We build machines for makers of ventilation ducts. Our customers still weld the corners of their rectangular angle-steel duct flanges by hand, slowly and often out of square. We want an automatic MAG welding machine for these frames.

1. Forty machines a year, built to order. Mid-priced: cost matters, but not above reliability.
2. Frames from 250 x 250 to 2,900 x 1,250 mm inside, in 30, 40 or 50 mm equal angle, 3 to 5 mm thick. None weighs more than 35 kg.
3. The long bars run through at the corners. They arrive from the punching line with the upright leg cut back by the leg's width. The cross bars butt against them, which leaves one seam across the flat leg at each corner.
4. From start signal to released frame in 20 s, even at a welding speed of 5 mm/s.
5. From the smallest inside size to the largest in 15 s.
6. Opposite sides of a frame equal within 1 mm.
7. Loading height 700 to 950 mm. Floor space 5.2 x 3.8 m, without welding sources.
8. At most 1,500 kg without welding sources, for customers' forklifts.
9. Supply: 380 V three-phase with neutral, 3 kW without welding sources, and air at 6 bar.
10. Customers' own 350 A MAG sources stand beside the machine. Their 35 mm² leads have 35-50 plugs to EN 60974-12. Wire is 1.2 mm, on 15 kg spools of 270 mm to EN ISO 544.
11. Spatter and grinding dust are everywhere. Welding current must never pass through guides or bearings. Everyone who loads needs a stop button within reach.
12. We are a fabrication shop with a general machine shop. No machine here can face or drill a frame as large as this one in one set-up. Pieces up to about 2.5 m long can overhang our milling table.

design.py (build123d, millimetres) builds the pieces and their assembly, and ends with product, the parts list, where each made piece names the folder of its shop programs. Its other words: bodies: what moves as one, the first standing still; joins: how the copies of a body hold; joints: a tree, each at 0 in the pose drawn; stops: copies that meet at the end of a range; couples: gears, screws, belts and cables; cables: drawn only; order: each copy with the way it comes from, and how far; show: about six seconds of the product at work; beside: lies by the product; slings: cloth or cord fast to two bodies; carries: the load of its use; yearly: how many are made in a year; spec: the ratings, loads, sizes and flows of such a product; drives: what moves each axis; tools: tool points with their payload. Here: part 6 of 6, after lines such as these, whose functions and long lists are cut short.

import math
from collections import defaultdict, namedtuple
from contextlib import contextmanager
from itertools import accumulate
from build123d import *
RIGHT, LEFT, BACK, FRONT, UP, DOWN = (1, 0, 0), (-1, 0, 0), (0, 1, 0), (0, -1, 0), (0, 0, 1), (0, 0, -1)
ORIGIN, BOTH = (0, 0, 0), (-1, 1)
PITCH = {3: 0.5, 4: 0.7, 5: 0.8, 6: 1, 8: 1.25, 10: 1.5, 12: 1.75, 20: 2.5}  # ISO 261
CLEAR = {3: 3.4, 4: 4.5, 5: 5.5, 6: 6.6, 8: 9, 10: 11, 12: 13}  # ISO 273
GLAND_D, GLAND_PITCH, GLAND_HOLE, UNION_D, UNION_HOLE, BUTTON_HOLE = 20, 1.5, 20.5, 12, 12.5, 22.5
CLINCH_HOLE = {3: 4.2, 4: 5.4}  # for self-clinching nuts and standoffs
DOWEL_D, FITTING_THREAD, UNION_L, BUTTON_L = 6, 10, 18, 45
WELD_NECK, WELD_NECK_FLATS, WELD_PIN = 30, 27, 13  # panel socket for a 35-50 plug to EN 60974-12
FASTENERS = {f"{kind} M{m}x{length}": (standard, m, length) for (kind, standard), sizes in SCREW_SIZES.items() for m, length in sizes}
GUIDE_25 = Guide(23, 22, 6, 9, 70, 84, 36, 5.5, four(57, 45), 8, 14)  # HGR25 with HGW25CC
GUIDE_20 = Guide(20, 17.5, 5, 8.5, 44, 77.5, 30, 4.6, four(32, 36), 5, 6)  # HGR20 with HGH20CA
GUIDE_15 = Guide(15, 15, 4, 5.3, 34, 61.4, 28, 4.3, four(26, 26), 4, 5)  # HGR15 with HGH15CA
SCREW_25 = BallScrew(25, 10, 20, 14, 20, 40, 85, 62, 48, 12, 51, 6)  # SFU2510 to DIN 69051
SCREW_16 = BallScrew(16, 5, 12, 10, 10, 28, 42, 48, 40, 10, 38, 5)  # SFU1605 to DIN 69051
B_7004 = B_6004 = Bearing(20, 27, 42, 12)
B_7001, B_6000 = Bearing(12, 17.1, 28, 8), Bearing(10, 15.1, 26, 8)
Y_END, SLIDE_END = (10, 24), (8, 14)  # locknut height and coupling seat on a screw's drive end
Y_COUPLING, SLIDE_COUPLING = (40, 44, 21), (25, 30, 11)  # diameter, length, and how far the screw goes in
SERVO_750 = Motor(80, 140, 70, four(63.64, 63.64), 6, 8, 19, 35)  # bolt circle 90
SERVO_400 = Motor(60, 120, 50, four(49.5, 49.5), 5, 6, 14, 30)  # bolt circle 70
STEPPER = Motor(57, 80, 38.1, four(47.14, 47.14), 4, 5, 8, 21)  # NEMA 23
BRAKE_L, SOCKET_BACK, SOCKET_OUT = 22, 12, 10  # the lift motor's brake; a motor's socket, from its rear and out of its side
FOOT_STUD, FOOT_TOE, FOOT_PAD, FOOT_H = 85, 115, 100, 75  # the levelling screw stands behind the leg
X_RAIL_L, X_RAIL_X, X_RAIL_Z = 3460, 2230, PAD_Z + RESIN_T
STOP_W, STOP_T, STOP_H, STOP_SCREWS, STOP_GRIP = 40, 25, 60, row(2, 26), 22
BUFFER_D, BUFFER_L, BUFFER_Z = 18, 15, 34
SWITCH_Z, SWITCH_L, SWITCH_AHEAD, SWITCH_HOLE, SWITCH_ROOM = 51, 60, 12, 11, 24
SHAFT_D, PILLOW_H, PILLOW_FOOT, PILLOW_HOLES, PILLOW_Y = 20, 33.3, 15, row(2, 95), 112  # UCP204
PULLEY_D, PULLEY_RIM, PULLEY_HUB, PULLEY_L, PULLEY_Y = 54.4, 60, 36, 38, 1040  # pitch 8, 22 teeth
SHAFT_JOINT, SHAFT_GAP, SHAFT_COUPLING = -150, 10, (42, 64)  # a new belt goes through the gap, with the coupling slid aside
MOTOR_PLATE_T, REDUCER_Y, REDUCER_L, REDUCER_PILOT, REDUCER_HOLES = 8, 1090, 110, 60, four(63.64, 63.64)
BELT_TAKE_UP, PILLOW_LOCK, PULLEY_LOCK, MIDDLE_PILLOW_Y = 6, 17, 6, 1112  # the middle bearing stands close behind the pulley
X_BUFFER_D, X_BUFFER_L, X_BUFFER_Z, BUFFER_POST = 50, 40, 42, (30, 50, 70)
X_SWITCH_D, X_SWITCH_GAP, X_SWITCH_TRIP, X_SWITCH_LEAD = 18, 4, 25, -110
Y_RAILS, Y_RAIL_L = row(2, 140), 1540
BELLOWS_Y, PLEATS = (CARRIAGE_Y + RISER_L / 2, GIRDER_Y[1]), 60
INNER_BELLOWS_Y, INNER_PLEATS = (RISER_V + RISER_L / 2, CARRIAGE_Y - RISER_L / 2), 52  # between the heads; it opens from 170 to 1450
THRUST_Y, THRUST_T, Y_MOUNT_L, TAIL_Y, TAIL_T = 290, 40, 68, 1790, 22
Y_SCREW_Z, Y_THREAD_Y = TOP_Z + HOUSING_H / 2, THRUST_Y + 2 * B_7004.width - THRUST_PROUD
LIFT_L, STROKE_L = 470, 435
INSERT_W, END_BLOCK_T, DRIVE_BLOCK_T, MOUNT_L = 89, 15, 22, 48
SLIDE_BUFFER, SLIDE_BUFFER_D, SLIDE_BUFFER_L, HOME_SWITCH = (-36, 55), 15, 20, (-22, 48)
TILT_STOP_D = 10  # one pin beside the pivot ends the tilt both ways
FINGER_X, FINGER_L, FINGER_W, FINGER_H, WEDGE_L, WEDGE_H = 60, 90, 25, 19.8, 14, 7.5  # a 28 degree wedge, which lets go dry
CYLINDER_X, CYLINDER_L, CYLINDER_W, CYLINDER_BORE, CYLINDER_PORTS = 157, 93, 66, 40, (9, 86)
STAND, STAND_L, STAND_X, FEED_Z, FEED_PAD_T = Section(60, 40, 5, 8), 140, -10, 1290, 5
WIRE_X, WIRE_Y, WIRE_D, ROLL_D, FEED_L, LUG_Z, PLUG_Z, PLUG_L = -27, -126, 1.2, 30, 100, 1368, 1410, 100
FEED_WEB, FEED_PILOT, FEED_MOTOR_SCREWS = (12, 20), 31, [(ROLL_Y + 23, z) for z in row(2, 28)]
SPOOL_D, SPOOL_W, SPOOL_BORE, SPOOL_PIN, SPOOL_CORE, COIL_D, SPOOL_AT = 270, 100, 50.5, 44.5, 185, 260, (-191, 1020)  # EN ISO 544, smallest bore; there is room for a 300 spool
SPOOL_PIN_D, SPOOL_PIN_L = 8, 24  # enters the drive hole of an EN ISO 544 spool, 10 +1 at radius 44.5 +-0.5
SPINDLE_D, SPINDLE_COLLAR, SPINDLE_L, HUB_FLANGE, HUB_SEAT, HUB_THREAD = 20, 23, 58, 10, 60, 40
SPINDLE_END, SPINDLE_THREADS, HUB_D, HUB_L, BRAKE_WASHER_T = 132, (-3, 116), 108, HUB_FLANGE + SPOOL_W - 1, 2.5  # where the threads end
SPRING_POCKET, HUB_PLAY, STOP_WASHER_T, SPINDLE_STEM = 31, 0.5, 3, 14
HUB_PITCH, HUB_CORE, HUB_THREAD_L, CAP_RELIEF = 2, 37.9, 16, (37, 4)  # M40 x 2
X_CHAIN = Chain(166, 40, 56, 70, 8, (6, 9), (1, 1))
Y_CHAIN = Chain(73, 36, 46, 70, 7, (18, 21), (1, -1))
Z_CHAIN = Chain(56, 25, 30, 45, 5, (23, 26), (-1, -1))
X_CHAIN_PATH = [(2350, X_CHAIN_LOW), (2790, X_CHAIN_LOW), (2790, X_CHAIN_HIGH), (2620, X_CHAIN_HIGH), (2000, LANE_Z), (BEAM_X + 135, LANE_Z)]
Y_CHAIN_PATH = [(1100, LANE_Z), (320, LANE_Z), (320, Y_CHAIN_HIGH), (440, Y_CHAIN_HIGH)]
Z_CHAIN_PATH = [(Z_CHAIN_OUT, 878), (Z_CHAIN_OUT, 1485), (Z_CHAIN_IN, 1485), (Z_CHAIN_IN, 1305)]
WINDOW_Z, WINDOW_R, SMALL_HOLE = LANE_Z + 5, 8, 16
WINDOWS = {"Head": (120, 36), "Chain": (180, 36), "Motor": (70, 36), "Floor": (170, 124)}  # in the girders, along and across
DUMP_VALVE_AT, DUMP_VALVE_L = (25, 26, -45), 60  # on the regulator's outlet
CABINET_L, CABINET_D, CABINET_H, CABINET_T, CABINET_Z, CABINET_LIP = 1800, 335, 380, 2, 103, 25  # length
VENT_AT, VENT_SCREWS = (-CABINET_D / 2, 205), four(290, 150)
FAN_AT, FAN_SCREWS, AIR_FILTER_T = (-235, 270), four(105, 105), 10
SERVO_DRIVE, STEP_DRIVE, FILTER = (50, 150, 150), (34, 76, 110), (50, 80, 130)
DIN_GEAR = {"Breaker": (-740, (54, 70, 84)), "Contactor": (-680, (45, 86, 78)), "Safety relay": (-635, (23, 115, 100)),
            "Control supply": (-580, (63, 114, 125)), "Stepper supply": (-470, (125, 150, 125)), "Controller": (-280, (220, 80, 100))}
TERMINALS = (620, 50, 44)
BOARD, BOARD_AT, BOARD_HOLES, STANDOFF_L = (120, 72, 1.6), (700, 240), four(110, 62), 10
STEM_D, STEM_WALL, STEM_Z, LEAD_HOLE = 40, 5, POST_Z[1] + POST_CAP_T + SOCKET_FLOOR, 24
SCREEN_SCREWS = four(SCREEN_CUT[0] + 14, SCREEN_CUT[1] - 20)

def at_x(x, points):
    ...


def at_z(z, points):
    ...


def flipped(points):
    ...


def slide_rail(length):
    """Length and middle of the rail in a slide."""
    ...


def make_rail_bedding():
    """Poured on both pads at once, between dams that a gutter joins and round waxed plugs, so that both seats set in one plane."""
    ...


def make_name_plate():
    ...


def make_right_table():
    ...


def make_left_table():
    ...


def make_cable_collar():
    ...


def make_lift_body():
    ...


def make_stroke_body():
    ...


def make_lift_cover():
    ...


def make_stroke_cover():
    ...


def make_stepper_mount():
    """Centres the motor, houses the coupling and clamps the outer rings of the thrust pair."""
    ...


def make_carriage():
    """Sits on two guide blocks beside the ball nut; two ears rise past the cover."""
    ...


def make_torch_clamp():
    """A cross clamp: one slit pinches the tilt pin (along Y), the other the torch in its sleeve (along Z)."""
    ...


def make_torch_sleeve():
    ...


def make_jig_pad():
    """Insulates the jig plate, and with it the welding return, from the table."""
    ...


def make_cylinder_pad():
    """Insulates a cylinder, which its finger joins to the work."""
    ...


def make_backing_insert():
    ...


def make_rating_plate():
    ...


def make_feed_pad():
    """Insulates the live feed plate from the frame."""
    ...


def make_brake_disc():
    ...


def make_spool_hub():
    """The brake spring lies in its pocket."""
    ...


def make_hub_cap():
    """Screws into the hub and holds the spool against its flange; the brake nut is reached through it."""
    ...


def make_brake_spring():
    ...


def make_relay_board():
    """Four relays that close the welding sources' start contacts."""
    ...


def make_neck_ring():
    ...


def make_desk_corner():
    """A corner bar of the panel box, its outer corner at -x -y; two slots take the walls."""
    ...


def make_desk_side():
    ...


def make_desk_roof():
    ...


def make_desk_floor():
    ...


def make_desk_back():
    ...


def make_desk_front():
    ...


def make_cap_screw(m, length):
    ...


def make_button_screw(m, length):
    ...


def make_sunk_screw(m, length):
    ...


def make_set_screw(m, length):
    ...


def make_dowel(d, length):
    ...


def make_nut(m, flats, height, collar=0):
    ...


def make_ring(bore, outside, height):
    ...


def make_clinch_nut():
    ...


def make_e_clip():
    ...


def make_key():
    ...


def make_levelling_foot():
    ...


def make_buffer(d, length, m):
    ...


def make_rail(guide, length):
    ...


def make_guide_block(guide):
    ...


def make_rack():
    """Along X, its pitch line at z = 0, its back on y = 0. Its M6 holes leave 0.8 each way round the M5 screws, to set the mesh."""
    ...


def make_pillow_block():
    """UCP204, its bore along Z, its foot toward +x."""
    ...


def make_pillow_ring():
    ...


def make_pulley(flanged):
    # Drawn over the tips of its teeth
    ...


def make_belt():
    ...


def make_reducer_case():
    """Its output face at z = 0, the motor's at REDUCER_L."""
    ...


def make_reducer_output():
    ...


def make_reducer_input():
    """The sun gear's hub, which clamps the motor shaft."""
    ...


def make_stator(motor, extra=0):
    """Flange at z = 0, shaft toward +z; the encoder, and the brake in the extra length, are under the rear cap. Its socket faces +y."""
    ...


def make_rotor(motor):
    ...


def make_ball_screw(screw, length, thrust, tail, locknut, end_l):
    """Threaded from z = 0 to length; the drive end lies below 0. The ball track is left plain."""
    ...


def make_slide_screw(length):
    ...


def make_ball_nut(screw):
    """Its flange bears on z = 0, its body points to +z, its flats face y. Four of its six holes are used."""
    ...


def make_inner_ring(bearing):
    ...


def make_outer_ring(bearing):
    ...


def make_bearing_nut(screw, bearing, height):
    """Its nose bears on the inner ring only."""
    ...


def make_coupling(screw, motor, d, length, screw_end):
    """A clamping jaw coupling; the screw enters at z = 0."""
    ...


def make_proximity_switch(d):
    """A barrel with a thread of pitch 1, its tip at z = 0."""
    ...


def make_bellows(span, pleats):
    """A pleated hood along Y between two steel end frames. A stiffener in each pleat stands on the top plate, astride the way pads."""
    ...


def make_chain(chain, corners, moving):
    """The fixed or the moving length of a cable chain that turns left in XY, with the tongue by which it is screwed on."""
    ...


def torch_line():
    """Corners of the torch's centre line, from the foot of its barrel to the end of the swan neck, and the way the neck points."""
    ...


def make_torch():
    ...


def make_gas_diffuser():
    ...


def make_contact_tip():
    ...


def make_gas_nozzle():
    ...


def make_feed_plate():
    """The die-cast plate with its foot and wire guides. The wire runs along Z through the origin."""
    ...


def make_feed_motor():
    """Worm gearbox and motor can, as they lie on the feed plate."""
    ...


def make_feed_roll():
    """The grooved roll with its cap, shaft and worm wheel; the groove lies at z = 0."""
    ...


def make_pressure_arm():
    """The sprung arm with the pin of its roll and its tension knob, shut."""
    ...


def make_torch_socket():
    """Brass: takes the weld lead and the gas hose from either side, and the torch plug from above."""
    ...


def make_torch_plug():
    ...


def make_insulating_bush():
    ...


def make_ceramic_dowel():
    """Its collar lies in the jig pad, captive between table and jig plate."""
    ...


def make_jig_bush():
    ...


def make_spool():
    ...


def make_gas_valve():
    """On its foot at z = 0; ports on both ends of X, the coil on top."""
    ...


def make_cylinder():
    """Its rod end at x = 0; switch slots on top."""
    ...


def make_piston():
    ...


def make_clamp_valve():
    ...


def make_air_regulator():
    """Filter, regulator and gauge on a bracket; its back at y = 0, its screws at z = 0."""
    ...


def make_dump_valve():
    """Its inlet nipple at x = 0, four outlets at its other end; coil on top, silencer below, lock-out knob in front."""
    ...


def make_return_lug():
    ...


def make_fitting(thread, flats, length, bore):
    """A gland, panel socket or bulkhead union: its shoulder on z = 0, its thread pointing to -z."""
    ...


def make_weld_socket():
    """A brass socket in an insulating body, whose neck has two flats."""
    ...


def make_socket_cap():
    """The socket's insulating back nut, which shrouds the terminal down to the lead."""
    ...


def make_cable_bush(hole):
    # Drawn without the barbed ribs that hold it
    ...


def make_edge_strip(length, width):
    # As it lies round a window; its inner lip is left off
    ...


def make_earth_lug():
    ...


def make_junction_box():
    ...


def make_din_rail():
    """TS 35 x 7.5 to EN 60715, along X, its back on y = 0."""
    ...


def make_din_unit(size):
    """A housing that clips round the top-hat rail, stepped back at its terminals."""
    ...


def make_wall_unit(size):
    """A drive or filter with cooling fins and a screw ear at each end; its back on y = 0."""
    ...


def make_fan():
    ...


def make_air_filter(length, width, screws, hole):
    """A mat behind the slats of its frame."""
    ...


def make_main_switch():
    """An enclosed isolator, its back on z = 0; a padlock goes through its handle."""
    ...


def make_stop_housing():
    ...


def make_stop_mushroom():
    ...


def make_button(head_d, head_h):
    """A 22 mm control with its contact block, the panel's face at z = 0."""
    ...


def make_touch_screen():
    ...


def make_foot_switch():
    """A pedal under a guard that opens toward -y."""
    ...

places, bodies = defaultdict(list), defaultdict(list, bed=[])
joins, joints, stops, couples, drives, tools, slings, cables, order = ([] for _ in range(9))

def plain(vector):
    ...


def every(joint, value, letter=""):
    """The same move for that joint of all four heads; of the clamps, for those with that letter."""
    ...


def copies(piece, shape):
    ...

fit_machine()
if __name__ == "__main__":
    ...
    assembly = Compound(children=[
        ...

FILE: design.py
        *copies("Stepper mount", make_stepper_mount()),  # Stepper mount
        *copies("Carriage", make_carriage()),  # Carriage
        *copies("Torch clamp", make_torch_clamp()),  # Torch clamp
        *copies("Right table", make_right_table()),  # Right table
        *copies("Left table", make_left_table()),  # Left table
        *copies("Neck ring", make_neck_ring()),  # Neck ring
        *copies("Cable collar", make_cable_collar()),  # Cable collar
        *copies("Desk corner", make_desk_corner()),  # Desk corner
        *copies("Lift body", make_lift_body()),  # Lift body
        *copies("Stroke body", make_stroke_body()),  # Stroke body
        *copies("Lift cover", make_lift_cover()),  # Lift cover
        *copies("Stroke cover", make_stroke_cover()),  # Stroke cover
        *copies("Name plate", make_name_plate()),  # Name plate
        *copies("Rating plate", make_rating_plate()),  # Rating plate
        *copies("Desk side", make_desk_side()),  # Desk side
        *copies("Desk roof", make_desk_roof()),  # Desk roof
        *copies("Desk floor", make_desk_floor()),  # Desk floor
        *copies("Desk back", make_desk_back()),  # Desk back
        *copies("Desk front", make_desk_front()),  # Desk front
        *copies("Backing insert", make_backing_insert()),  # Backing insert
        *copies("Torch sleeve", make_torch_sleeve()),  # Torch sleeve
        *copies("Feed pad", make_feed_pad()),  # Feed pad
        *copies("Jig pad", make_jig_pad()),  # Jig pad
        *copies("Cylinder pad", make_cylinder_pad()),  # Cylinder pad
        *copies("Brake disc", make_brake_disc()),  # Brake disc
        *copies("Spool hub", make_spool_hub()),  # Spool hub
        *copies("Hub cap", make_hub_cap()),  # Hub cap
        *copies("Brake spring", make_brake_spring()),  # Brake spring
        *copies("Relay board", make_relay_board()),  # Relay board
        *copies("Cap screw M3x6", make_cap_screw(3, 6)),  # Cap screw M3x6
        *copies("Cap screw M4x16", make_cap_screw(4, 16)),  # Cap screw M4x16
        *copies("Cap screw M4x20", make_cap_screw(4, 20)),  # Cap screw M4x20
        *copies("Cap screw M4x30", make_cap_screw(4, 30)),  # Cap screw M4x30
        *copies("Cap screw M4x60", make_cap_screw(4, 60)),  # Cap screw M4x60
        *copies("Cap screw M5x16", make_cap_screw(5, 16)),  # Cap screw M5x16
        *copies("Cap screw M5x20", make_cap_screw(5, 20)),  # Cap screw M5x20
        *copies("Cap screw M5x25", make_cap_screw(5, 25)),  # Cap screw M5x25
        *copies("Cap screw M5x30", make_cap_screw(5, 30)),  # Cap screw M5x30
        *copies("Cap screw M5x40", make_cap_screw(5, 40)),  # Cap screw M5x40
        *copies("Cap screw M5x90", make_cap_screw(5, 90)),  # Cap screw M5x90
        *copies("Cap screw M6x16", make_cap_screw(6, 16)),  # Cap screw M6x16
        *copies("Cap screw M6x20", make_cap_screw(6, 20)),  # Cap screw M6x20
        *copies("Cap screw M6x25", make_cap_screw(6, 25)),  # Cap screw M6x25
        *copies("Cap screw M6x30", make_cap_screw(6, 30)),  # Cap screw M6x30
        *copies("Cap screw M6x35", make_cap_screw(6, 35)),  # Cap screw M6x35
        *copies("Cap screw M6x40", make_cap_screw(6, 40)),  # Cap screw M6x40
        *copies("Cap screw M6x60", make_cap_screw(6, 60)),  # Cap screw M6x60
        *copies("Cap screw M6x65", make_cap_screw(6, 65)),  # Cap screw M6x65
        *copies("Cap screw M8x16", make_cap_screw(8, 16)),  # Cap screw M8x16
        *copies("Cap screw M8x20", make_cap_screw(8, 20)),  # Cap screw M8x20
        *copies("Cap screw M8x30", make_cap_screw(8, 30)),  # Cap screw M8x30
        *copies("Cap screw M8x60", make_cap_screw(8, 60)),  # Cap screw M8x60
        *copies("Cap screw M10x30", make_cap_screw(10, 30)),  # Cap screw M10x30
        *copies("Button screw M4x6", make_button_screw(4, 6)),  # Button screw M4x6
        *copies("Button screw M4x8", make_button_screw(4, 8)),  # Button screw M4x8
        *copies("Button screw M4x10", make_button_screw(4, 10)),  # Button screw M4x10
        *copies("Button screw M5x10", make_button_screw(5, 10)),  # Button screw M5x10
        *copies("Button screw M5x12", make_button_screw(5, 12)),  # Button screw M5x12
        *copies("Button screw M6x12", make_button_screw(6, 12)),  # Button screw M6x12
        *copies("Button screw M6x20", make_button_screw(6, 20)),  # Button screw M6x20
        *copies("Sunk screw M4x12", make_sunk_screw(4, 12)),  # Sunk screw M4x12
        *copies("Sunk screw M5x20", make_sunk_screw(5, 20)),  # Sunk screw M5x20
        *copies("Sunk screw M6x20", make_sunk_screw(6, 20)),  # Sunk screw M6x20
        *copies("Set screw M5x5", make_set_screw(5, 5)),  # Set screw M5x5
        *copies("Set screw M5x8", make_set_screw(5, 8)),  # Set screw M5x8
        *copies("Swivel screw", make_cap_screw(8, 12)),  # Swivel screw
        *copies("Dowel 6x20", make_dowel(DOWEL_D, 20)),  # Dowel 6x20
        *copies("Dowel 6x16", make_dowel(DOWEL_D, 16)),  # Dowel 6x16
        *copies("Ceramic dowel", make_ceramic_dowel()),  # Ceramic dowel
        *copies("Dowel 10x16", make_dowel(TILT_STOP_D, 16)),  # Dowel 10x16
        *copies("Spool pin", make_dowel(SPOOL_PIN_D, SPOOL_PIN_L)),  # Spool pin
        *copies("Washer M10", make_ring(10.5, 20, 2)),  # Washer M10
        *copies("Clinch nut", make_clinch_nut()),  # Clinch nut
        *copies("Switch nut", make_nut(8, 13, 4)),  # Switch nut
        *copies("Limit switch nut", make_nut(X_SWITCH_D, 24, 4)),  # Limit switch nut
        *copies("Nut M20", make_nut(20, 30, 18)),  # Nut M20
        *copies("Lock nut M5", make_nut(5, 8, 4.7, 1.5)),  # Lock nut M5
        *copies("Lock nut M12", make_nut(12, 18, 10.8, 3.6)),  # Lock nut M12
        *copies("Lock nut M10", make_nut(10, 16, 8.4, 3)),  # Lock nut M10
        *copies("E clip", make_e_clip()),  # E clip
        *copies("Union nut", make_nut(UNION_D, 18, 6)),  # Union nut
        *copies("Brake washer", make_ring(15, 28, BRAKE_WASHER_T)),  # Brake washer
        *copies("Stop washer", make_ring(11, 34, STOP_WASHER_T)),  # Stop washer
        *copies("Cable bush 12", make_cable_bush(12)),  # Cable bush 12
        *copies("Cable bush 16", make_cable_bush(SMALL_HOLE)),  # Cable bush 16
        *copies("Cable bush 24", make_cable_bush(LEAD_HOLE)),  # Cable bush 24
        *copies("Head edge strip", make_edge_strip(*WINDOWS["Head"])),  # Head edge strip
        *copies("Chain edge strip", make_edge_strip(*WINDOWS["Chain"])),  # Chain edge strip
        *copies("Motor edge strip", make_edge_strip(*WINDOWS["Motor"])),  # Motor edge strip
        *copies("Floor edge strip", make_edge_strip(*WINDOWS["Floor"])),  # Floor edge strip
        *copies("Earth lug", make_earth_lug()),  # Earth lug
        *copies("Gland nut", make_nut(GLAND_D, 24, 5)),  # Gland nut
        *copies("Button nut", make_nut(22, 27, 6)),  # Button nut
        *copies("Key", make_key()),  # Key
        *copies("Levelling foot", make_levelling_foot()),  # Levelling foot
        *copies("Rail bedding", make_rail_bedding()),  # Rail bedding
        *copies("Buffer", make_buffer(BUFFER_D, BUFFER_L, 6)),  # Buffer
        *copies("Slide buffer", make_buffer(SLIDE_BUFFER_D, SLIDE_BUFFER_L, 4)),  # Slide buffer
        *copies("Length buffer", make_buffer(X_BUFFER_D, X_BUFFER_L, 10)),  # Length buffer
        *copies("Standoff", make_ring(3, CLINCH_HOLE[3], CABINET_T + STANDOFF_L)),  # Standoff
        *copies("Length rail", make_rail(GUIDE_25, X_RAIL_L)),  # Length rail
        *copies("Width rail", make_rail(GUIDE_20, Y_RAIL_L)),  # Width rail
        *copies("Lift rail", make_rail(GUIDE_15, slide_rail(LIFT_L)[0])),  # Lift rail
        *copies("Stroke rail", make_rail(GUIDE_15, slide_rail(STROKE_L)[0])),  # Stroke rail

        *copies("Length block", make_guide_block(GUIDE_25)),  # Length block
        *copies("Width block", make_guide_block(GUIDE_20)),  # Width block
        *copies("Slide block", make_guide_block(GUIDE_15)),  # Slide block
        *copies("Rack", make_rack()),  # Rack
        *copies("Pillow block", make_pillow_block()),  # Pillow block
        *copies("Pillow ring", make_pillow_ring()),  # Pillow ring
        *copies("Pulley", make_pulley(flanged=True)),  # Pulley
        *copies("Plain pulley", make_pulley(flanged=False)),  # Plain pulley
        *copies("Toothed belt", make_belt()),  # Toothed belt
        *copies("Reducer case", make_reducer_case()),  # Reducer case
        *copies("Reducer output", make_reducer_output()),  # Reducer output
        *copies("Reducer input", make_reducer_input()),  # Reducer input
        *copies("Length stator", make_stator(SERVO_750)),  # Length stator
        *copies("Length rotor", make_rotor(SERVO_750)),  # Length rotor
        *copies("Width stator", make_stator(SERVO_400)),  # Width stator
        *copies("Width rotor", make_rotor(SERVO_400)),  # Width rotor
        *copies("Lift stator", make_stator(STEPPER, BRAKE_L)),  # Lift stator
        *copies("Lift rotor", make_rotor(STEPPER)),  # Lift rotor
        *copies("Stroke stator", make_stator(STEPPER)),  # Stroke stator
        *copies("Stroke rotor", make_rotor(STEPPER)),  # Stroke rotor
        *copies("Width screw", make_ball_screw(SCREW_25, TAIL_Y - Y_THREAD_Y, B_7004, B_6004, *Y_END)),  # Width screw
        *copies("Width nut", make_ball_nut(SCREW_25)),  # Width nut
        *copies("Lift screw", make_slide_screw(LIFT_L)),  # Lift screw
        *copies("Stroke screw", make_slide_screw(STROKE_L)),  # Stroke screw
        *copies("Slide nut", make_ball_nut(SCREW_16)),  # Slide nut
        *copies("Bearing nut 25", make_bearing_nut(SCREW_25, B_7004, Y_END[0])),  # Bearing nut 25
        *copies("Bearing nut 16", make_bearing_nut(SCREW_16, B_7001, SLIDE_END[0])),  # Bearing nut 16
        *copies("Thrust inner ring 25", make_inner_ring(B_7004)),  # Thrust inner ring 25
        *copies("Thrust outer ring 25", make_outer_ring(B_7004)),  # Thrust outer ring 25
        *copies("Thrust inner ring 16", make_inner_ring(B_7001)),  # Thrust inner ring 16
        *copies("Thrust outer ring 16", make_outer_ring(B_7001)),  # Thrust outer ring 16
        *copies("Tail inner ring 25", make_inner_ring(B_6004)),  # Tail inner ring 25
        *copies("Tail outer ring 25", make_outer_ring(B_6004)),  # Tail outer ring 25
        *copies("Tail inner ring 16", make_inner_ring(B_6000)),  # Tail inner ring 16
        *copies("Tail outer ring 16", make_outer_ring(B_6000)),  # Tail outer ring 16
        *copies("Shaft coupling", make_ring(SHAFT_D, *SHAFT_COUPLING)),  # Shaft coupling
        *copies("Coupling 25", make_coupling(SCREW_25, SERVO_400, *Y_COUPLING)),  # Coupling 25
        *copies("Coupling 16", make_coupling(SCREW_16, STEPPER, *SLIDE_COUPLING)),  # Coupling 16
        *copies("Proximity switch", make_proximity_switch(8)),  # Proximity switch
        *copies("Limit switch", make_proximity_switch(X_SWITCH_D)),  # Limit switch
        *copies("Bellows", make_bellows(BELLOWS_Y, PLEATS)),  # Bellows
        *copies("Inner bellows", make_bellows(INNER_BELLOWS_Y, INNER_PLEATS)),  # Inner bellows
        *copies("Length chain fixed", make_chain(X_CHAIN, X_CHAIN_PATH, moving=False)),  # Length chain fixed
        *copies("Length chain moving", make_chain(X_CHAIN, X_CHAIN_PATH, moving=True)),  # Length chain moving
        *copies("Width chain fixed", make_chain(Y_CHAIN, flipped(Y_CHAIN_PATH), moving=False)),  # Width chain fixed
        *copies("Width chain moving", make_chain(Y_CHAIN, flipped(Y_CHAIN_PATH), moving=True)),  # Width chain moving
        *copies("Lift chain fixed", make_chain(Z_CHAIN, flipped(Z_CHAIN_PATH), moving=False)),  # Lift chain fixed
        *copies("Lift chain moving", make_chain(Z_CHAIN, flipped(Z_CHAIN_PATH), moving=True)),  # Lift chain moving
        *copies("Torch", make_torch()),  # Torch
        *copies("Gas diffuser", make_gas_diffuser()),  # Gas diffuser
        *copies("Contact tip", make_contact_tip()),  # Contact tip
        *copies("Gas nozzle", make_gas_nozzle()),  # Gas nozzle
        *copies("Feed plate", make_feed_plate()),  # Feed plate
        *copies("Feed motor", make_feed_motor()),  # Feed motor
        *copies("Feed roll", make_feed_roll()),  # Feed roll
        *copies("Pressure arm", make_pressure_arm()),  # Pressure arm
        *copies("Pressure roll", make_ring(10.1, ROLL_D, 10)),  # Pressure roll
        *copies("Torch socket", make_torch_socket()),  # Torch socket
        *copies("Torch plug", make_torch_plug()),  # Torch plug
        *copies("Insulating bush", make_insulating_bush()),  # Insulating bush
        *copies("Jig bush", make_jig_bush()),  # Jig bush
        *copies("Spool", make_spool()),  # Spool
        *copies("Wire coil", make_ring(SPOOL_CORE, COIL_D, SPOOL_W - 10)),  # Wire coil
        *copies("Gas valve", make_gas_valve()),  # Gas valve
        *copies("Cylinder", make_cylinder()),  # Cylinder
        *copies("Piston", make_piston()),  # Piston
        *copies("Clamp valve", make_clamp_valve()),  # Clamp valve
        *copies("Air regulator", make_air_regulator()),  # Air regulator
        *copies("Dump valve", make_dump_valve()),  # Dump valve
        *copies("Return lug", make_return_lug()),  # Return lug
        *copies("Cable gland", make_fitting(GLAND_D, 24, 24, 13)),  # Cable gland
        *copies("Weld socket", make_weld_socket()),  # Weld socket
        *copies("Socket cap", make_socket_cap()),  # Socket cap
        *copies("Bulkhead union", make_fitting(UNION_D, 17, UNION_L, 4)),  # Bulkhead union
        *copies("Junction box", make_junction_box()),  # Junction box
        *copies("Top hat rail", make_din_rail()),  # Top hat rail
        *copies("Breaker", make_din_unit(DIN_GEAR["Breaker"][1])),  # Breaker
        *copies("Contactor", make_din_unit(DIN_GEAR["Contactor"][1])),  # Contactor
        *copies("Safety relay", make_din_unit(DIN_GEAR["Safety relay"][1])),  # Safety relay
        *copies("Control supply", make_din_unit(DIN_GEAR["Control supply"][1])),  # Control supply
        *copies("Stepper supply", make_din_unit(DIN_GEAR["Stepper supply"][1])),  # Stepper supply
        *copies("Controller", make_din_unit(DIN_GEAR["Controller"][1])),  # Controller
        *copies("Terminal row", make_din_unit(TERMINALS)),  # Terminal row
        *copies("Servo drive", make_wall_unit(SERVO_DRIVE)),  # Servo drive
        *copies("Stepper drive", make_wall_unit(STEP_DRIVE)),  # Stepper drive
        *copies("Mains filter", make_wall_unit(FILTER)),  # Mains filter
        *copies("Fan", make_fan()),  # Fan
        *copies("Intake filter", make_air_filter(125, 125, FAN_SCREWS, CLEAR[4])),  # Intake filter
        *copies("Outlet filter", make_air_filter(310, 170, VENT_SCREWS, 4)),  # Outlet filter
        *copies("Main switch", make_main_switch()),  # Main switch
        *copies("Stop button", make_button(40, 30)),  # Stop button
        *copies("Stop housing", make_stop_housing()),  # Stop housing
        *copies("Stop mushroom", make_stop_mushroom()),  # Stop mushroom
        *copies("Push button", make_button(24, 17)),  # Push button
        *copies("Touch screen", make_touch_screen()),  # Touch screen
        *copies("Foot switch", make_foot_switch()),  # Foot switch
    ])


STEEL, SHEET, C45, ALLOY, SHEET_ALLOY, PROFILE = "mild steel S235", "steel DC01", "steel C45", "aluminium 6061-T6", "aluminium 5052-H32", "aluminium 6063-T6"
BLUE, DECK_BLUE, WHITE, ORANGE, DARK, CREAM = "#173f86 paint", "#7d8fb0 paint", "#dcdcd2 paint", "#cf3f22 paint", "#17181a paint", "#d9d3a8 paint"


def made(material, finish, *names, **more):
    return {name: {"folder": name.lower().replace(" ", "_"), "material": material, "finish": finish, **more} for name in names}


def bought(what, finish, grams, material="steel", threads=()):
    return {"bought": what, "finish": finish, "material": material, "grams": grams, **({"threads": list(threads)} if threads else {})}


def threads(d, spots, way, length, male=False, pitch=None):
    return [{"male": male, "d": d, "pitch": pitch or PITCH[d], "from": plain(spot), "to": plain(Vector(spot) + Vector(way) * length)} for spot in spots]


def stud(d, length, pitch=None):
    return threads(d, [ORIGIN], DOWN, length, True, pitch)


def guide_threads(guide):
    return threads(guide.tap, at_z(guide.height, guide.holes), DOWN, guide.tap_depth)


FEED_UNIT, WIRE_MOTOR = "wire feed plate with sprung pressure roll", "wire feed motor 24 V 40 W with worm gear and drive roll"
REDUCER, WIRE = "planetary reducer, 80 frame, 10:1, shaft 20, with clamp hub", "welding wire ER70S-6 1.2 mm, 15 kg on a D270 spool"
BIG_SERVO, SMALL_SERVO = "AC servo motor 220 V 750 W 2.4 N m with encoder", "AC servo motor 220 V 400 W 1.27 N m with encoder"
LIFT_MOTOR, STROKE_MOTOR = "closed-loop stepper motor NEMA 23 1.2 N m 4 A with encoder and 24 V brake", "closed-loop stepper motor NEMA 23 1.2 N m 4 A with encoder"
BIG_SCREW, SMALL_SCREW = "ball screw SFU2510 with nut, ends machined", "ball screw SFU1605 with nut, ends machined"
AIR_CYLINDER, PILLOW = "block air cylinder 40 x 50, 10 bar, with reed switch, spatter scraper and throttles", "pillow block ball bearing UCP204"
STOP_STATION = "emergency stop button in a flat housing, two channels, 24 V"

pieces = {
    **made(STEEL, BLUE, "Near top rail", "Far top rail", "Bottom rail", "End rail", "Upper cabinet rail", "Lower cabinet rail", "Leg", "Stub leg", "Bay post",
           "Cross member", "Deck bearer", "Middle bearer", "Deck ledge", "Rail cap", "Foot plate", "Panel tab", "Rail pad", "Beam seat", "Outrigger",
           "Panel post", "Post cap", "Buffer post", "Switch bracket"),
    **made(SHEET, DECK_BLUE, "Left deck", "Middle deck", "Right deck"),
    **made(SHEET, BLUE, "Chain shelf"),
    **made(SHEET, WHITE, "Side panel", "End panel", "Service box", "Service cover", "Duct cover", "Belt guard", "Trough", "Trough end", "Nose plate",
           "Right nose wing", "Left nose wing", "Cabinet shell", "Cabinet roof", "Vent end", "Gland end", "Cabinet lid", "Service end", "Pinion pan"),
    **made(STEEL, WHITE, "Riser duct", "Riser duct cap", "Fixed girder", "Travelling girder", "Diaphragm", "Top plate", "Saddle", "Pillow pad", "Motor plate",
           "Striker", "Pinion guard", "Belt guard end", "Belt guard angle", "Chain bracket", "Beam end plate", "Head pad", "Chain mast",
           "Way pad", "Thrust pad", "Tail pad", "Swivel socket", "Panel stem", "Elbow plate", "Elbow", "Boom", "Boom cap"),
    **made(STEEL, DARK, "Column foot", "Column web", "Column gusset"),
    **made(STEEL, ORANGE, "Feeder tray", "Feeder hoop", "Feeder cheek", "Feeder guard", "Feed stand"),
    **made(STEEL, "blackened steel", "Jig plate", "Finger keeper", "End stop"),
    **made(STEEL, "blackened steel", "Stop block", threads=threads(8, [(0, STOP_T / 2, SWITCH_Z)], FRONT, STOP_T, pitch=1)),
    **made(STEEL, "zinc steel", "Torch arm", "Tilt pin"),
    **made(C45, "steel", "Near cross shaft", "Far cross shaft"),
    **made(C45, "blackened steel", "Pinion", "Spool spindle"),
    **made("alloy steel 42CrMo4", "blackened steel", "Corner stop", "Clamp finger"),
    **made(ALLOY, "aluminium", "Thrust housing", "Tail housing", "Servo mount", "Nut block", "Riser", "Cross plate", "End block", "Stepper mount",
           "Carriage", "Torch clamp"),
    **made(ALLOY, "aluminium", "Drive block", threads=threads(8, at_z(0, [HOME_SWITCH]), UP, DRIVE_BLOCK_T, pitch=1)),
    **made(ALLOY, WHITE, "Right table", "Left table", "Neck ring"),
    **made(ALLOY, CREAM, "Cable collar"),
    **made(ALLOY, "#3a474c paint", "Desk corner"),
    **made(PROFILE, "aluminium", "Lift body", "Stroke body"),
    **made(SHEET_ALLOY, "aluminium", "Lift cover", "Stroke cover", "Name plate", "Rating plate"),
    **made(SHEET_ALLOY, WHITE, "Desk side", "Desk roof", "Desk floor", "Desk back", "Desk front"),
    **made("copper", "copper", "Backing insert"),
    **made("phenolic laminate", "#5a3420 plastic", "Torch sleeve", "Feed pad", "Brake disc", "Jig pad", "Cylinder pad"),
    **made("acetal (POM)", "black plastic", "Spool hub", threads=threads(HUB_THREAD, [(0, 0, HUB_L)], DOWN, HUB_THREAD_L, pitch=HUB_PITCH)),
    **made("acetal (POM)", "black plastic", "Hub cap", threads=stud(HUB_THREAD, 14, HUB_PITCH)),
    **made("spring steel", "steel", "Brake spring"),
    **made("FR4", "green plastic", "Relay board"),
    **{name: {"bought": f"{standard} M{m}x{length}"} for name, (standard, m, length) in FASTENERS.items()},
    "Swivel screw": {"bought": "ISO4762 M8x12"},
    "Dowel 6x20": {"bought": "ISO2338 6x20"},
    "Dowel 6x16": {"bought": "ISO2338 6x16"},
    "Ceramic dowel": bought("zirconia locating pin with collar for welding jigs, 6 f7 x 58", "white ceramic", 10, "ceramic"),
    "Dowel 10x16": {"bought": "ISO2338 10x16"},
    "Spool pin": bought(f"grooved pin ISO 8740 {SPOOL_PIN_D} x {SPOOL_PIN_L}", "steel", 9),  # drawn without its three ridges
    "Washer M10": {"bought": "ISO7089 M10"},
    "Clinch nut": {"bought": "CLINCH M4"},
    "Switch nut": {"bought": "ISO4035 M8x1"},
    "Limit switch nut": bought("sensor nut M18x1", "nickel", 8, "brass", threads(X_SWITCH_D, [ORIGIN], UP, 4, pitch=1)),
    "Nut M20": {"bought": "ISO4032 M20"},
    "Lock nut M5": {"bought": "ISO7040 M5"},
    "Lock nut M12": {"bought": "ISO7040 M12"},
    "Lock nut M10": {"bought": "ISO7040 M10"},
    "E clip": {"bought": "DIN6799 12"},
    "Union nut": {"bought": "ISO4035 M12x1"},
    "Brake washer": bought("plain washer ISO 7089 15 x 28", "zinc steel", 9),
    "Stop washer": bought("extra large washer ISO 7094 11 x 34", "zinc steel", 19),
    **{f"Cable bush {d}": bought(f"barbed push-in grommet bush for a {d} hole", "black plastic", round(d / 12), "PA6") for d in (12, SMALL_HOLE, LEAD_HOLE)},
    **{f"{name} edge strip": bought(f"push-on grommet edge strip, {2 * sum(size)} long", "black plastic", round(sum(size) / 40), "PA6") for name, size in WINDOWS.items()},
    "Earth lug": bought("serrated earth ring terminal 6-5, which bites through paint", "nickel", 3, "copper"),
    "Gland nut": bought("gland locknut M20x1.5", "nickel", 9, "brass", threads(GLAND_D, [ORIGIN], UP, 5, pitch=GLAND_PITCH)),
    "Button nut": bought("fixing ring M22x1.5", "black plastic", 3, "PA6", threads(22, [ORIGIN], UP, 6, pitch=1.5)),
    "Key": bought("parallel key DIN 6885 A 6x6x25", "steel", 7),
    "Levelling foot": bought("levelling foot M20 with hexagon top, on a 100 pad", "zinc steel", 520, threads=threads(20, [(0, 0, 7)], UP, FOOT_H - 19, True)),
    "Rail bedding": bought("self-levelling epoxy resin for machine ways", "#2a2c2e plastic", 600, "epoxy"),
    "Buffer": bought("rubber buffer 18 x 15 with M6 stud", "black rubber", 10, "rubber", stud(6, 12)),
    "Slide buffer": bought("rubber buffer 15 x 20 with M4 stud", "black rubber", 6, "rubber", stud(4, 8)),
    "Length buffer": bought("rubber buffer 50 x 40 with steel face and M10 stud, 450 N/mm", "black rubber", 160, "rubber", stud(10, 20)),
    "Standoff": {"bought": "STANDOFF M3x12"},
    "Length rail": bought("linear guide rail HGR25 x 3460", "#4a4d50 steel", 11100),
    "Width rail": bought("linear guide rail HGR20 x 1540", "steel", 3400),
    "Lift rail": bought("linear guide rail HGR15 x 383", "steel", 555),
    "Stroke rail": bought("linear guide rail HGR15 x 348", "steel", 505),
    "Length block": bought("linear guide ball block HGW25CC", "steel", 590, threads=guide_threads(GUIDE_25)),
    "Width block": bought("linear guide ball block HGH20CA", "steel", 300, threads=guide_threads(GUIDE_20)),
    "Slide block": bought("linear guide ball block HGH15CA", "steel", 180, threads=guide_threads(GUIDE_15)),
    "Rack": bought("rack module 2, 20 x 20, C45, run of 520 teeth", "blackened steel", 9000),
    "Pillow block": bought(PILLOW, "#1f3a34 paint", 560, "cast iron"),
    "Pillow ring": bought(PILLOW, "steel", 100, threads=threads(5, [(-15, 0, PILLOW_LOCK)], RIGHT, 5)),
    **{name: bought(f"timing pulley 8M, 22 teeth, {kind}, bore 20 with keyway", "blackened steel", grams, "steel", threads(5, [(0, PULLEY_HUB / 2, PULLEY_LOCK)], FRONT, 8))
       for name, kind, grams in (("Pulley", "two flanges", 440), ("Plain pulley", "no flanges", 430))},
    "Toothed belt": bought("high-torque timing belt 8MGT-456-21, polyurethane with aramid cords", "black rubber", 45, "rubber"),
    "Reducer case": bought(REDUCER, "aluminium", 1500, threads=threads(6, at_z(0, REDUCER_HOLES), UP, 14) + threads(6, at_z(REDUCER_L, SERVO_750.holes), DOWN, 14)),
    "Reducer output": bought(REDUCER, "steel", 650),
    "Reducer input": bought(REDUCER, "steel", 200),
    "Length stator": bought(BIG_SERVO, DARK, 2200),
    "Length rotor": bought(BIG_SERVO, "steel", 800),
    "Width stator": bought(SMALL_SERVO, DARK, 1050),
    "Width rotor": bought(SMALL_SERVO, "steel", 350),
    "Lift stator": bought(LIFT_MOTOR, DARK, 1050),
    "Lift rotor": bought(LIFT_MOTOR, "steel", 200),
    "Stroke stator": bought(STROKE_MOTOR, DARK, 700),
    "Stroke rotor": bought(STROKE_MOTOR, "steel", 200),
    "Width screw": bought(BIG_SCREW, "steel", 5200, threads=threads(20, [(0, 0, -2 * B_7004.width)], DOWN, Y_END[0], True, 1)),
    "Width nut": bought(BIG_SCREW, "steel", 480),
    "Lift screw": bought(SMALL_SCREW, "steel", 575, threads=threads(12, [(0, 0, -2 * B_7001.width)], DOWN, SLIDE_END[0], True, 1)),
    "Stroke screw": bought(SMALL_SCREW, "steel", 520, threads=threads(12, [(0, 0, -2 * B_7001.width)], DOWN, SLIDE_END[0], True, 1)),
    "Slide nut": bought(SMALL_SCREW, "steel", 190),
    "Bearing nut 25": bought("precision locknut M20x1", "blackened steel", 42, threads=threads(20, [ORIGIN], UP, Y_END[0], pitch=1)),
    "Bearing nut 16": bought("precision locknut M12x1", "blackened steel", 12, threads=threads(12, [ORIGIN], UP, SLIDE_END[0], pitch=1)),
    "Thrust inner ring 25": bought("sealed angular contact ball bearing 7004-2RS, matched back to back", "steel", 22),
    "Thrust outer ring 25": bought("sealed angular contact ball bearing 7004-2RS, matched back to back", "steel", 46),
    "Thrust inner ring 16": bought("sealed angular contact ball bearing 7001-2RS, matched back to back", "steel", 7),
    "Thrust outer ring 16": bought("sealed angular contact ball bearing 7001-2RS, matched back to back", "steel", 14),
    "Tail inner ring 25": {"bought": "BEARING 6004"},
    "Tail outer ring 25": {"bought": "BEARING 6004"},
    "Tail inner ring 16": {"bought": "BEARING 6000"},
    "Tail outer ring 16": {"bought": "BEARING 6000"},
    "Shaft coupling": bought("rigid clamp coupling 42 x 64, bore 20", "blackened steel", 490),
    "Coupling 25": bought("clamp coupling 40 x 44, bores 14 and 14", "aluminium", 125, "aluminium"),
    "Coupling 16": bought("clamp coupling 25 x 30, bores 10 and 8", "aluminium", 34, "aluminium"),
    "Proximity switch": bought("inductive proximity switch M8 24 V, side sensing, 2 mm on all metals", "nickel", 18, "brass", stud(8, SWITCH_L, 1)),
    "Limit switch": bought("inductive proximity switch M18 24 V, 8 mm", "nickel", 60, "brass", stud(X_SWITCH_D, SWITCH_L, 1)),
    "Bellows": bought("flame-resistant fabric bellows 260 x 96 with PVC stiffeners, 200 shut, 1700 open", "black fabric", 2600, "fabric"),
    "Inner bellows": bought("flame-resistant fabric bellows 260 x 96 with PVC stiffeners, 165 shut, 1480 open", "black fabric", 2300, "fabric"),
    **{f"{name} chain {end}": bought(f"cable chain {size} with pivoting end brackets and tie combs", "black plastic", grams, "PA6")
       for name, size, masses in (("Length", "30 x 150, R70", (900, 2700)), ("Width", "25 x 57, R70", (850, 100)), ("Lift", "15 x 45, R45", (400, 80)))
       for end, grams in zip(("fixed", "moving"), masses)},
    "Torch": bought("MAG machine torch 350 A with swan neck", "black plastic", 650, "brass", threads(10, [torch_line()[0][-1]], torch_line()[1], 8, True, 1)),
    "Gas diffuser": bought("tip holder with gas diffuser", "brass", 40, "brass",
                           threads(10, [ORIGIN], UP, 9, pitch=1) + threads(6, [(0, 0, 33)], UP, 9) + threads(16, [(0, 0, 4)], UP, 12, True, 1.5)),
    "Contact tip": bought("contact tip M6 for 1.2 wire", "copper", 12, "copper", threads(6, [(0, 0, 34)], UP, 8, True)),
    "Gas nozzle": bought("insulated gas nozzle, conical", "copper", 60, "copper", threads(16, [(0, 0, 4)], UP, 12, pitch=1.5)),
    "Feed plate": bought(FEED_UNIT, "aluminium", 480, "aluminium", threads(10, [(0, 0, FEED_L / 2)], DOWN, 11, pitch=1)),
    "Feed motor": bought(WIRE_MOTOR, DARK, 1100, threads=threads(5, at_x(FEED_WEB[1], FEED_MOTOR_SCREWS), RIGHT, 11)),
    "Feed roll": bought(WIRE_MOTOR, "steel", 180),
    "Pressure arm": bought(FEED_UNIT, "black plastic", 110),
    "Pressure roll": bought(FEED_UNIT, "steel", 35),
    "Torch socket": bought("torch socket with power block", "brass", 260, "brass",
                           threads(10, [(0, 0, FEED_L / 2)], DOWN, 10, True, 1) + threads(16, [(0, 0, PLUG_Z - FEED_Z)], UP, 12, True, 1.5)),
    "Torch plug": bought("torch plug with bend guard", "#6e2330 plastic", 140, "brass", threads(16, [ORIGIN], UP, 13, pitch=1.5)),
    "Insulating bush": bought("insulating shoulder bush for M5", "black plastic", 1, "PA6-GF30"),
    "Jig bush": bought("insulating shoulder bush for M6, glass-epoxy G10", "#5a3420 plastic", 1, "FR4"),
    "Spool": bought(WIRE, "#24181a plastic", 700, "PS"),
    "Wire coil": bought(WIRE, "copper", 15000),
    "Gas valve": bought("gas solenoid valve 24 V 5 W", "brass", 180, "brass"),
    "Cylinder": bought(AIR_CYLINDER, "aluminium", 520, "aluminium"),
    "Piston": bought(AIR_CYLINDER, "chrome", 170, threads=threads(10, [(FINGER_X + FINGER_L - CYLINDER_X, 0, 0)], LEFT, 14, True)),
    "Clamp valve": bought("5/2 double solenoid air valve 24 V 3 W, stacking, with common supply port", "#2a2c2e plastic", 170, "aluminium"),
    "Air regulator": bought("air filter regulator 0.5 to 7 bar with gauge", "dark grey paint", 480, "aluminium",
                            threads(UNION_D, [DUMP_VALVE_AT], LEFT, FITTING_THREAD + 2, pitch=1)),
    "Dump valve": bought("3/2 soft-start and exhaust air valve 24 V 3 W, spring return, lockable, with four outlets", "#2a2c2e plastic", 420, "aluminium",
                         threads(UNION_D, [ORIGIN], LEFT, FITTING_THREAD, True, 1)),
    "Return lug": bought("cable lug 35-8", "copper", 22, "copper"),
    "Cable gland": bought("cable gland M20x1.5", "black plastic", 12, "PA6", stud(GLAND_D, FITTING_THREAD, GLAND_PITCH)),
    "Weld socket": bought("insulated welding panel socket 35-50, 400 A", "black plastic", 110, "bakelite", stud(WELD_NECK, FITTING_THREAD, GLAND_PITCH)),
    "Socket cap": bought("insulating back nut with terminal shroud, M30x1.5", "black plastic", 20, "PA6", threads(WELD_NECK, [ORIGIN], UP, FITTING_THREAD, pitch=GLAND_PITCH)),
    "Bulkhead union": bought("push-in bulkhead union 6 mm", "nickel", 22, "brass", stud(UNION_D, FITTING_THREAD, 1)),
    "Junction box": bought("junction box with terminals, glands and two keyed M23 plugs, IP65", "#2a2c2e plastic", 560, "aluminium"),
    "Top hat rail": bought("DIN rail TS 35 x 7.5 x 640", "zinc steel", 220),
    "Breaker": bought("circuit breaker 3-pole 400 V 16 A", "white plastic", 360, "PA6"),
    "Contactor": bought("contactor 400 V 18 A, coil 24 V", "dark grey plastic", 480, "PA6"),
    "Safety relay": bought("two-channel safety relay 24 V with instant and 0.3 s delayed contacts", "yellow plastic", 190, "PA6"),
    "Control supply": bought("power supply 220 V to 24 V 10 A", "aluminium", 950, "aluminium"),
    "Stepper supply": bought("power supply 220 V to 48 V 20 A", "aluminium", 2400, "aluminium"),
    "Controller": bought("motion controller, 12 axes, 32 inputs, 32 outputs, 24 V", "dark grey plastic", 750, "PC"),
    "Terminal row": bought("row of terminal blocks with fuse and earth terminals, 500 V 24 A", "grey plastic", 900, "PA6"),
    "Servo drive": bought("servo drive 220 V 750 W, 14 A peak, with quick stop, braking resistor, dynamic brake and safe torque off", "dark grey plastic", 1100, "aluminium"),
    "Stepper drive": bought("closed-loop stepper drive 48 V 6 A with brake output", "black plastic", 280, "aluminium"),
    "Mains filter": bought("mains filter 3-phase 400 V 16 A", "zinc steel", 800),
    "Fan": bought("fan 120 x 25, 24 V 4 W", "black plastic", 160, "PBT-GF30", threads(4, at_z(0, FAN_SCREWS), UP, 12)),
    "Intake filter": bought("louvred air filter 125 x 125 with mat, IP54", "grey plastic", 60, "ABS"),
    "Outlet filter": bought("air filter frame 310 x 170 with mat, IP54", "dark grey plastic", 190, "ABS", threads(4, at_z(0, VENT_SCREWS), UP, AIR_FILTER_T)),
    "Main switch": bought("enclosed main switch 400 V 20 A, padlockable, with N and PE terminals and glands, IP65", "grey plastic", 380, "PC"),
    "Stop housing": bought(STOP_STATION, "#2a2c2e plastic", 60, "PA6"),
    "Stop mushroom": bought(STOP_STATION, "red plastic", 10, "PA6"),
    "Stop button": bought("emergency stop button, two channels, 24 V", "red plastic", 60, "PA6", stud(22, 14, 1.5)),
    "Push button": bought("push button 24 V", "green plastic", 40, "PA6", stud(22, 14, 1.5)),
    "Touch screen": bought("touch panel 7 inch 24 V 8 W", "black plastic", 600, "PC", threads(4, at_z(0, SCREEN_SCREWS), UP, 7)),
    "Foot switch": bought("guarded foot switch 24 V", DARK, 1100, "aluminium"),
}

product = {
    "name": "Four-torch welder for angle-steel duct flanges",
    "yearly": 40,
    "pieces": pieces,
    "bodies": dict(bodies),
    # Welds are MAG fillets; the trough is stitched. The couplings' own pinch screws and the valves' spools are left undrawn
    # Set screws, buffers and all screws on shafts, carriages and heads go in with medium threadlocker, which is not listed
    "joins": joins,
    "joints": joints,  # a slide's range is from buffer to buffer; X and Y stay inside their switches, Z and U inside limits counted from home
    "stops": stops,
    "couples": couples,
    "drives": drives,  # a clamp pushes with 750 N at 6 bar, and pulls back with 630
    "tools": tools,
    # A cloth bellows is screwed to each end of a far head's carriage and to the beam. It only folds and unfolds, and is no stop
    "slings": slings,
    # Supply: 3 x 380 V + N + PE, 16 A, through main switch, filter and breaker. PE goes to the earth terminals, and from there
    #   to a screw of its own on cabinet and bed, on each lid, and through the main chain on the travelling beam, and in their leads to the servo motors.
    #   220 V, 9 A behind the contactor: three servo drives (14 A peak each); an orange power lead (4 x 0.75) and a green screened encoder lead to each motor.
    #   48 V, 20 A behind the contactor, a fuse for each drive: eight stepper drives (6 A peak for 4 A motors), by each head's two cables to its
    #     junction box; from there one loom to the lift motor with its encoder, brake and home switch, and one through the lift chain to the stroke motor.
    #   24 V, 10 A ahead of the contactor, 4 A used: controller, touch panel, safety relay, fan and switches;
    #     through the safety relay: relay board, brakes, clamp valves and dump valve.
    # A head's motor cable, screened, 14 x 0.75: two steppers 8, brake 2, feed motor 2, gas valve 2.
    # Its signal cable, screened, 13 x 2 x 0.14, lies on the far side of the bundle from the weld leads: two encoders 12, 24 V 2, home and reed switches 4,
    #   four valve coils 4, stop button 4. Both plug into the junction box.
    # Other inputs: two X and four Y limit switches by their own leads; foot switch; start and reset.
    # Five stop buttons, on the panel and on each table, trip the safety relay. At once it drops the relay board and all air valves, so that the clamps
    #   are vented, and calls the drives' quick stop (X halts in 3 mm); 0.3 s later it drops their torque, the contactor and the lift brakes.
    # Welding: four 350 A sources stand apart, started by the relay board. Each drives its own feed motor (24 V, 3 A) and gas valve through the
    #   terminals and the head's motor cable, so wire and gas stop with the arc. Each plugs into two sockets of the service box, from where
    #   35 mm2 leads run to a torch socket and to that corner's jig plate. Both are insulated, so no weld current reaches a bearing or the earth leads.
    "cables": cables,
    "order": order,  # each lead is pulled in before the cover over it goes on, and weldments are coated before anything is fitted
    "show": [
        {"move": {"length": 1300, **every("width", 800)}, "seconds": 2},
        {"move": every("clamp", 38, "a"), "seconds": 0.3},
        {"move": every("clamp", 38, "b"), "seconds": 0.3},
        {"move": {**every("lift", -151), **every("stroke", 57)}, "seconds": 1},
        {"move": {**every("stroke", 83), **every("feed", 1080), **every("pressure roll", 1080), **every("spool", -125)}, "seconds": 1.8, "steady": True},
        {"move": {**every("lift", 0), **every("stroke", 0), **every("clamp", 0)}, "seconds": 1},
        {"move": {"length": 0, **every("width", 0)}, "seconds": 1.5},
    ],
    "carries": [{"on": [f"Jig plate-{n}" for n in range(1, 5)], "newtons": 350}],
    "beside": ["Foot switch-1"],
    "spec": {"grams": 1200000, "volts": 380, "watts": 3000},
}
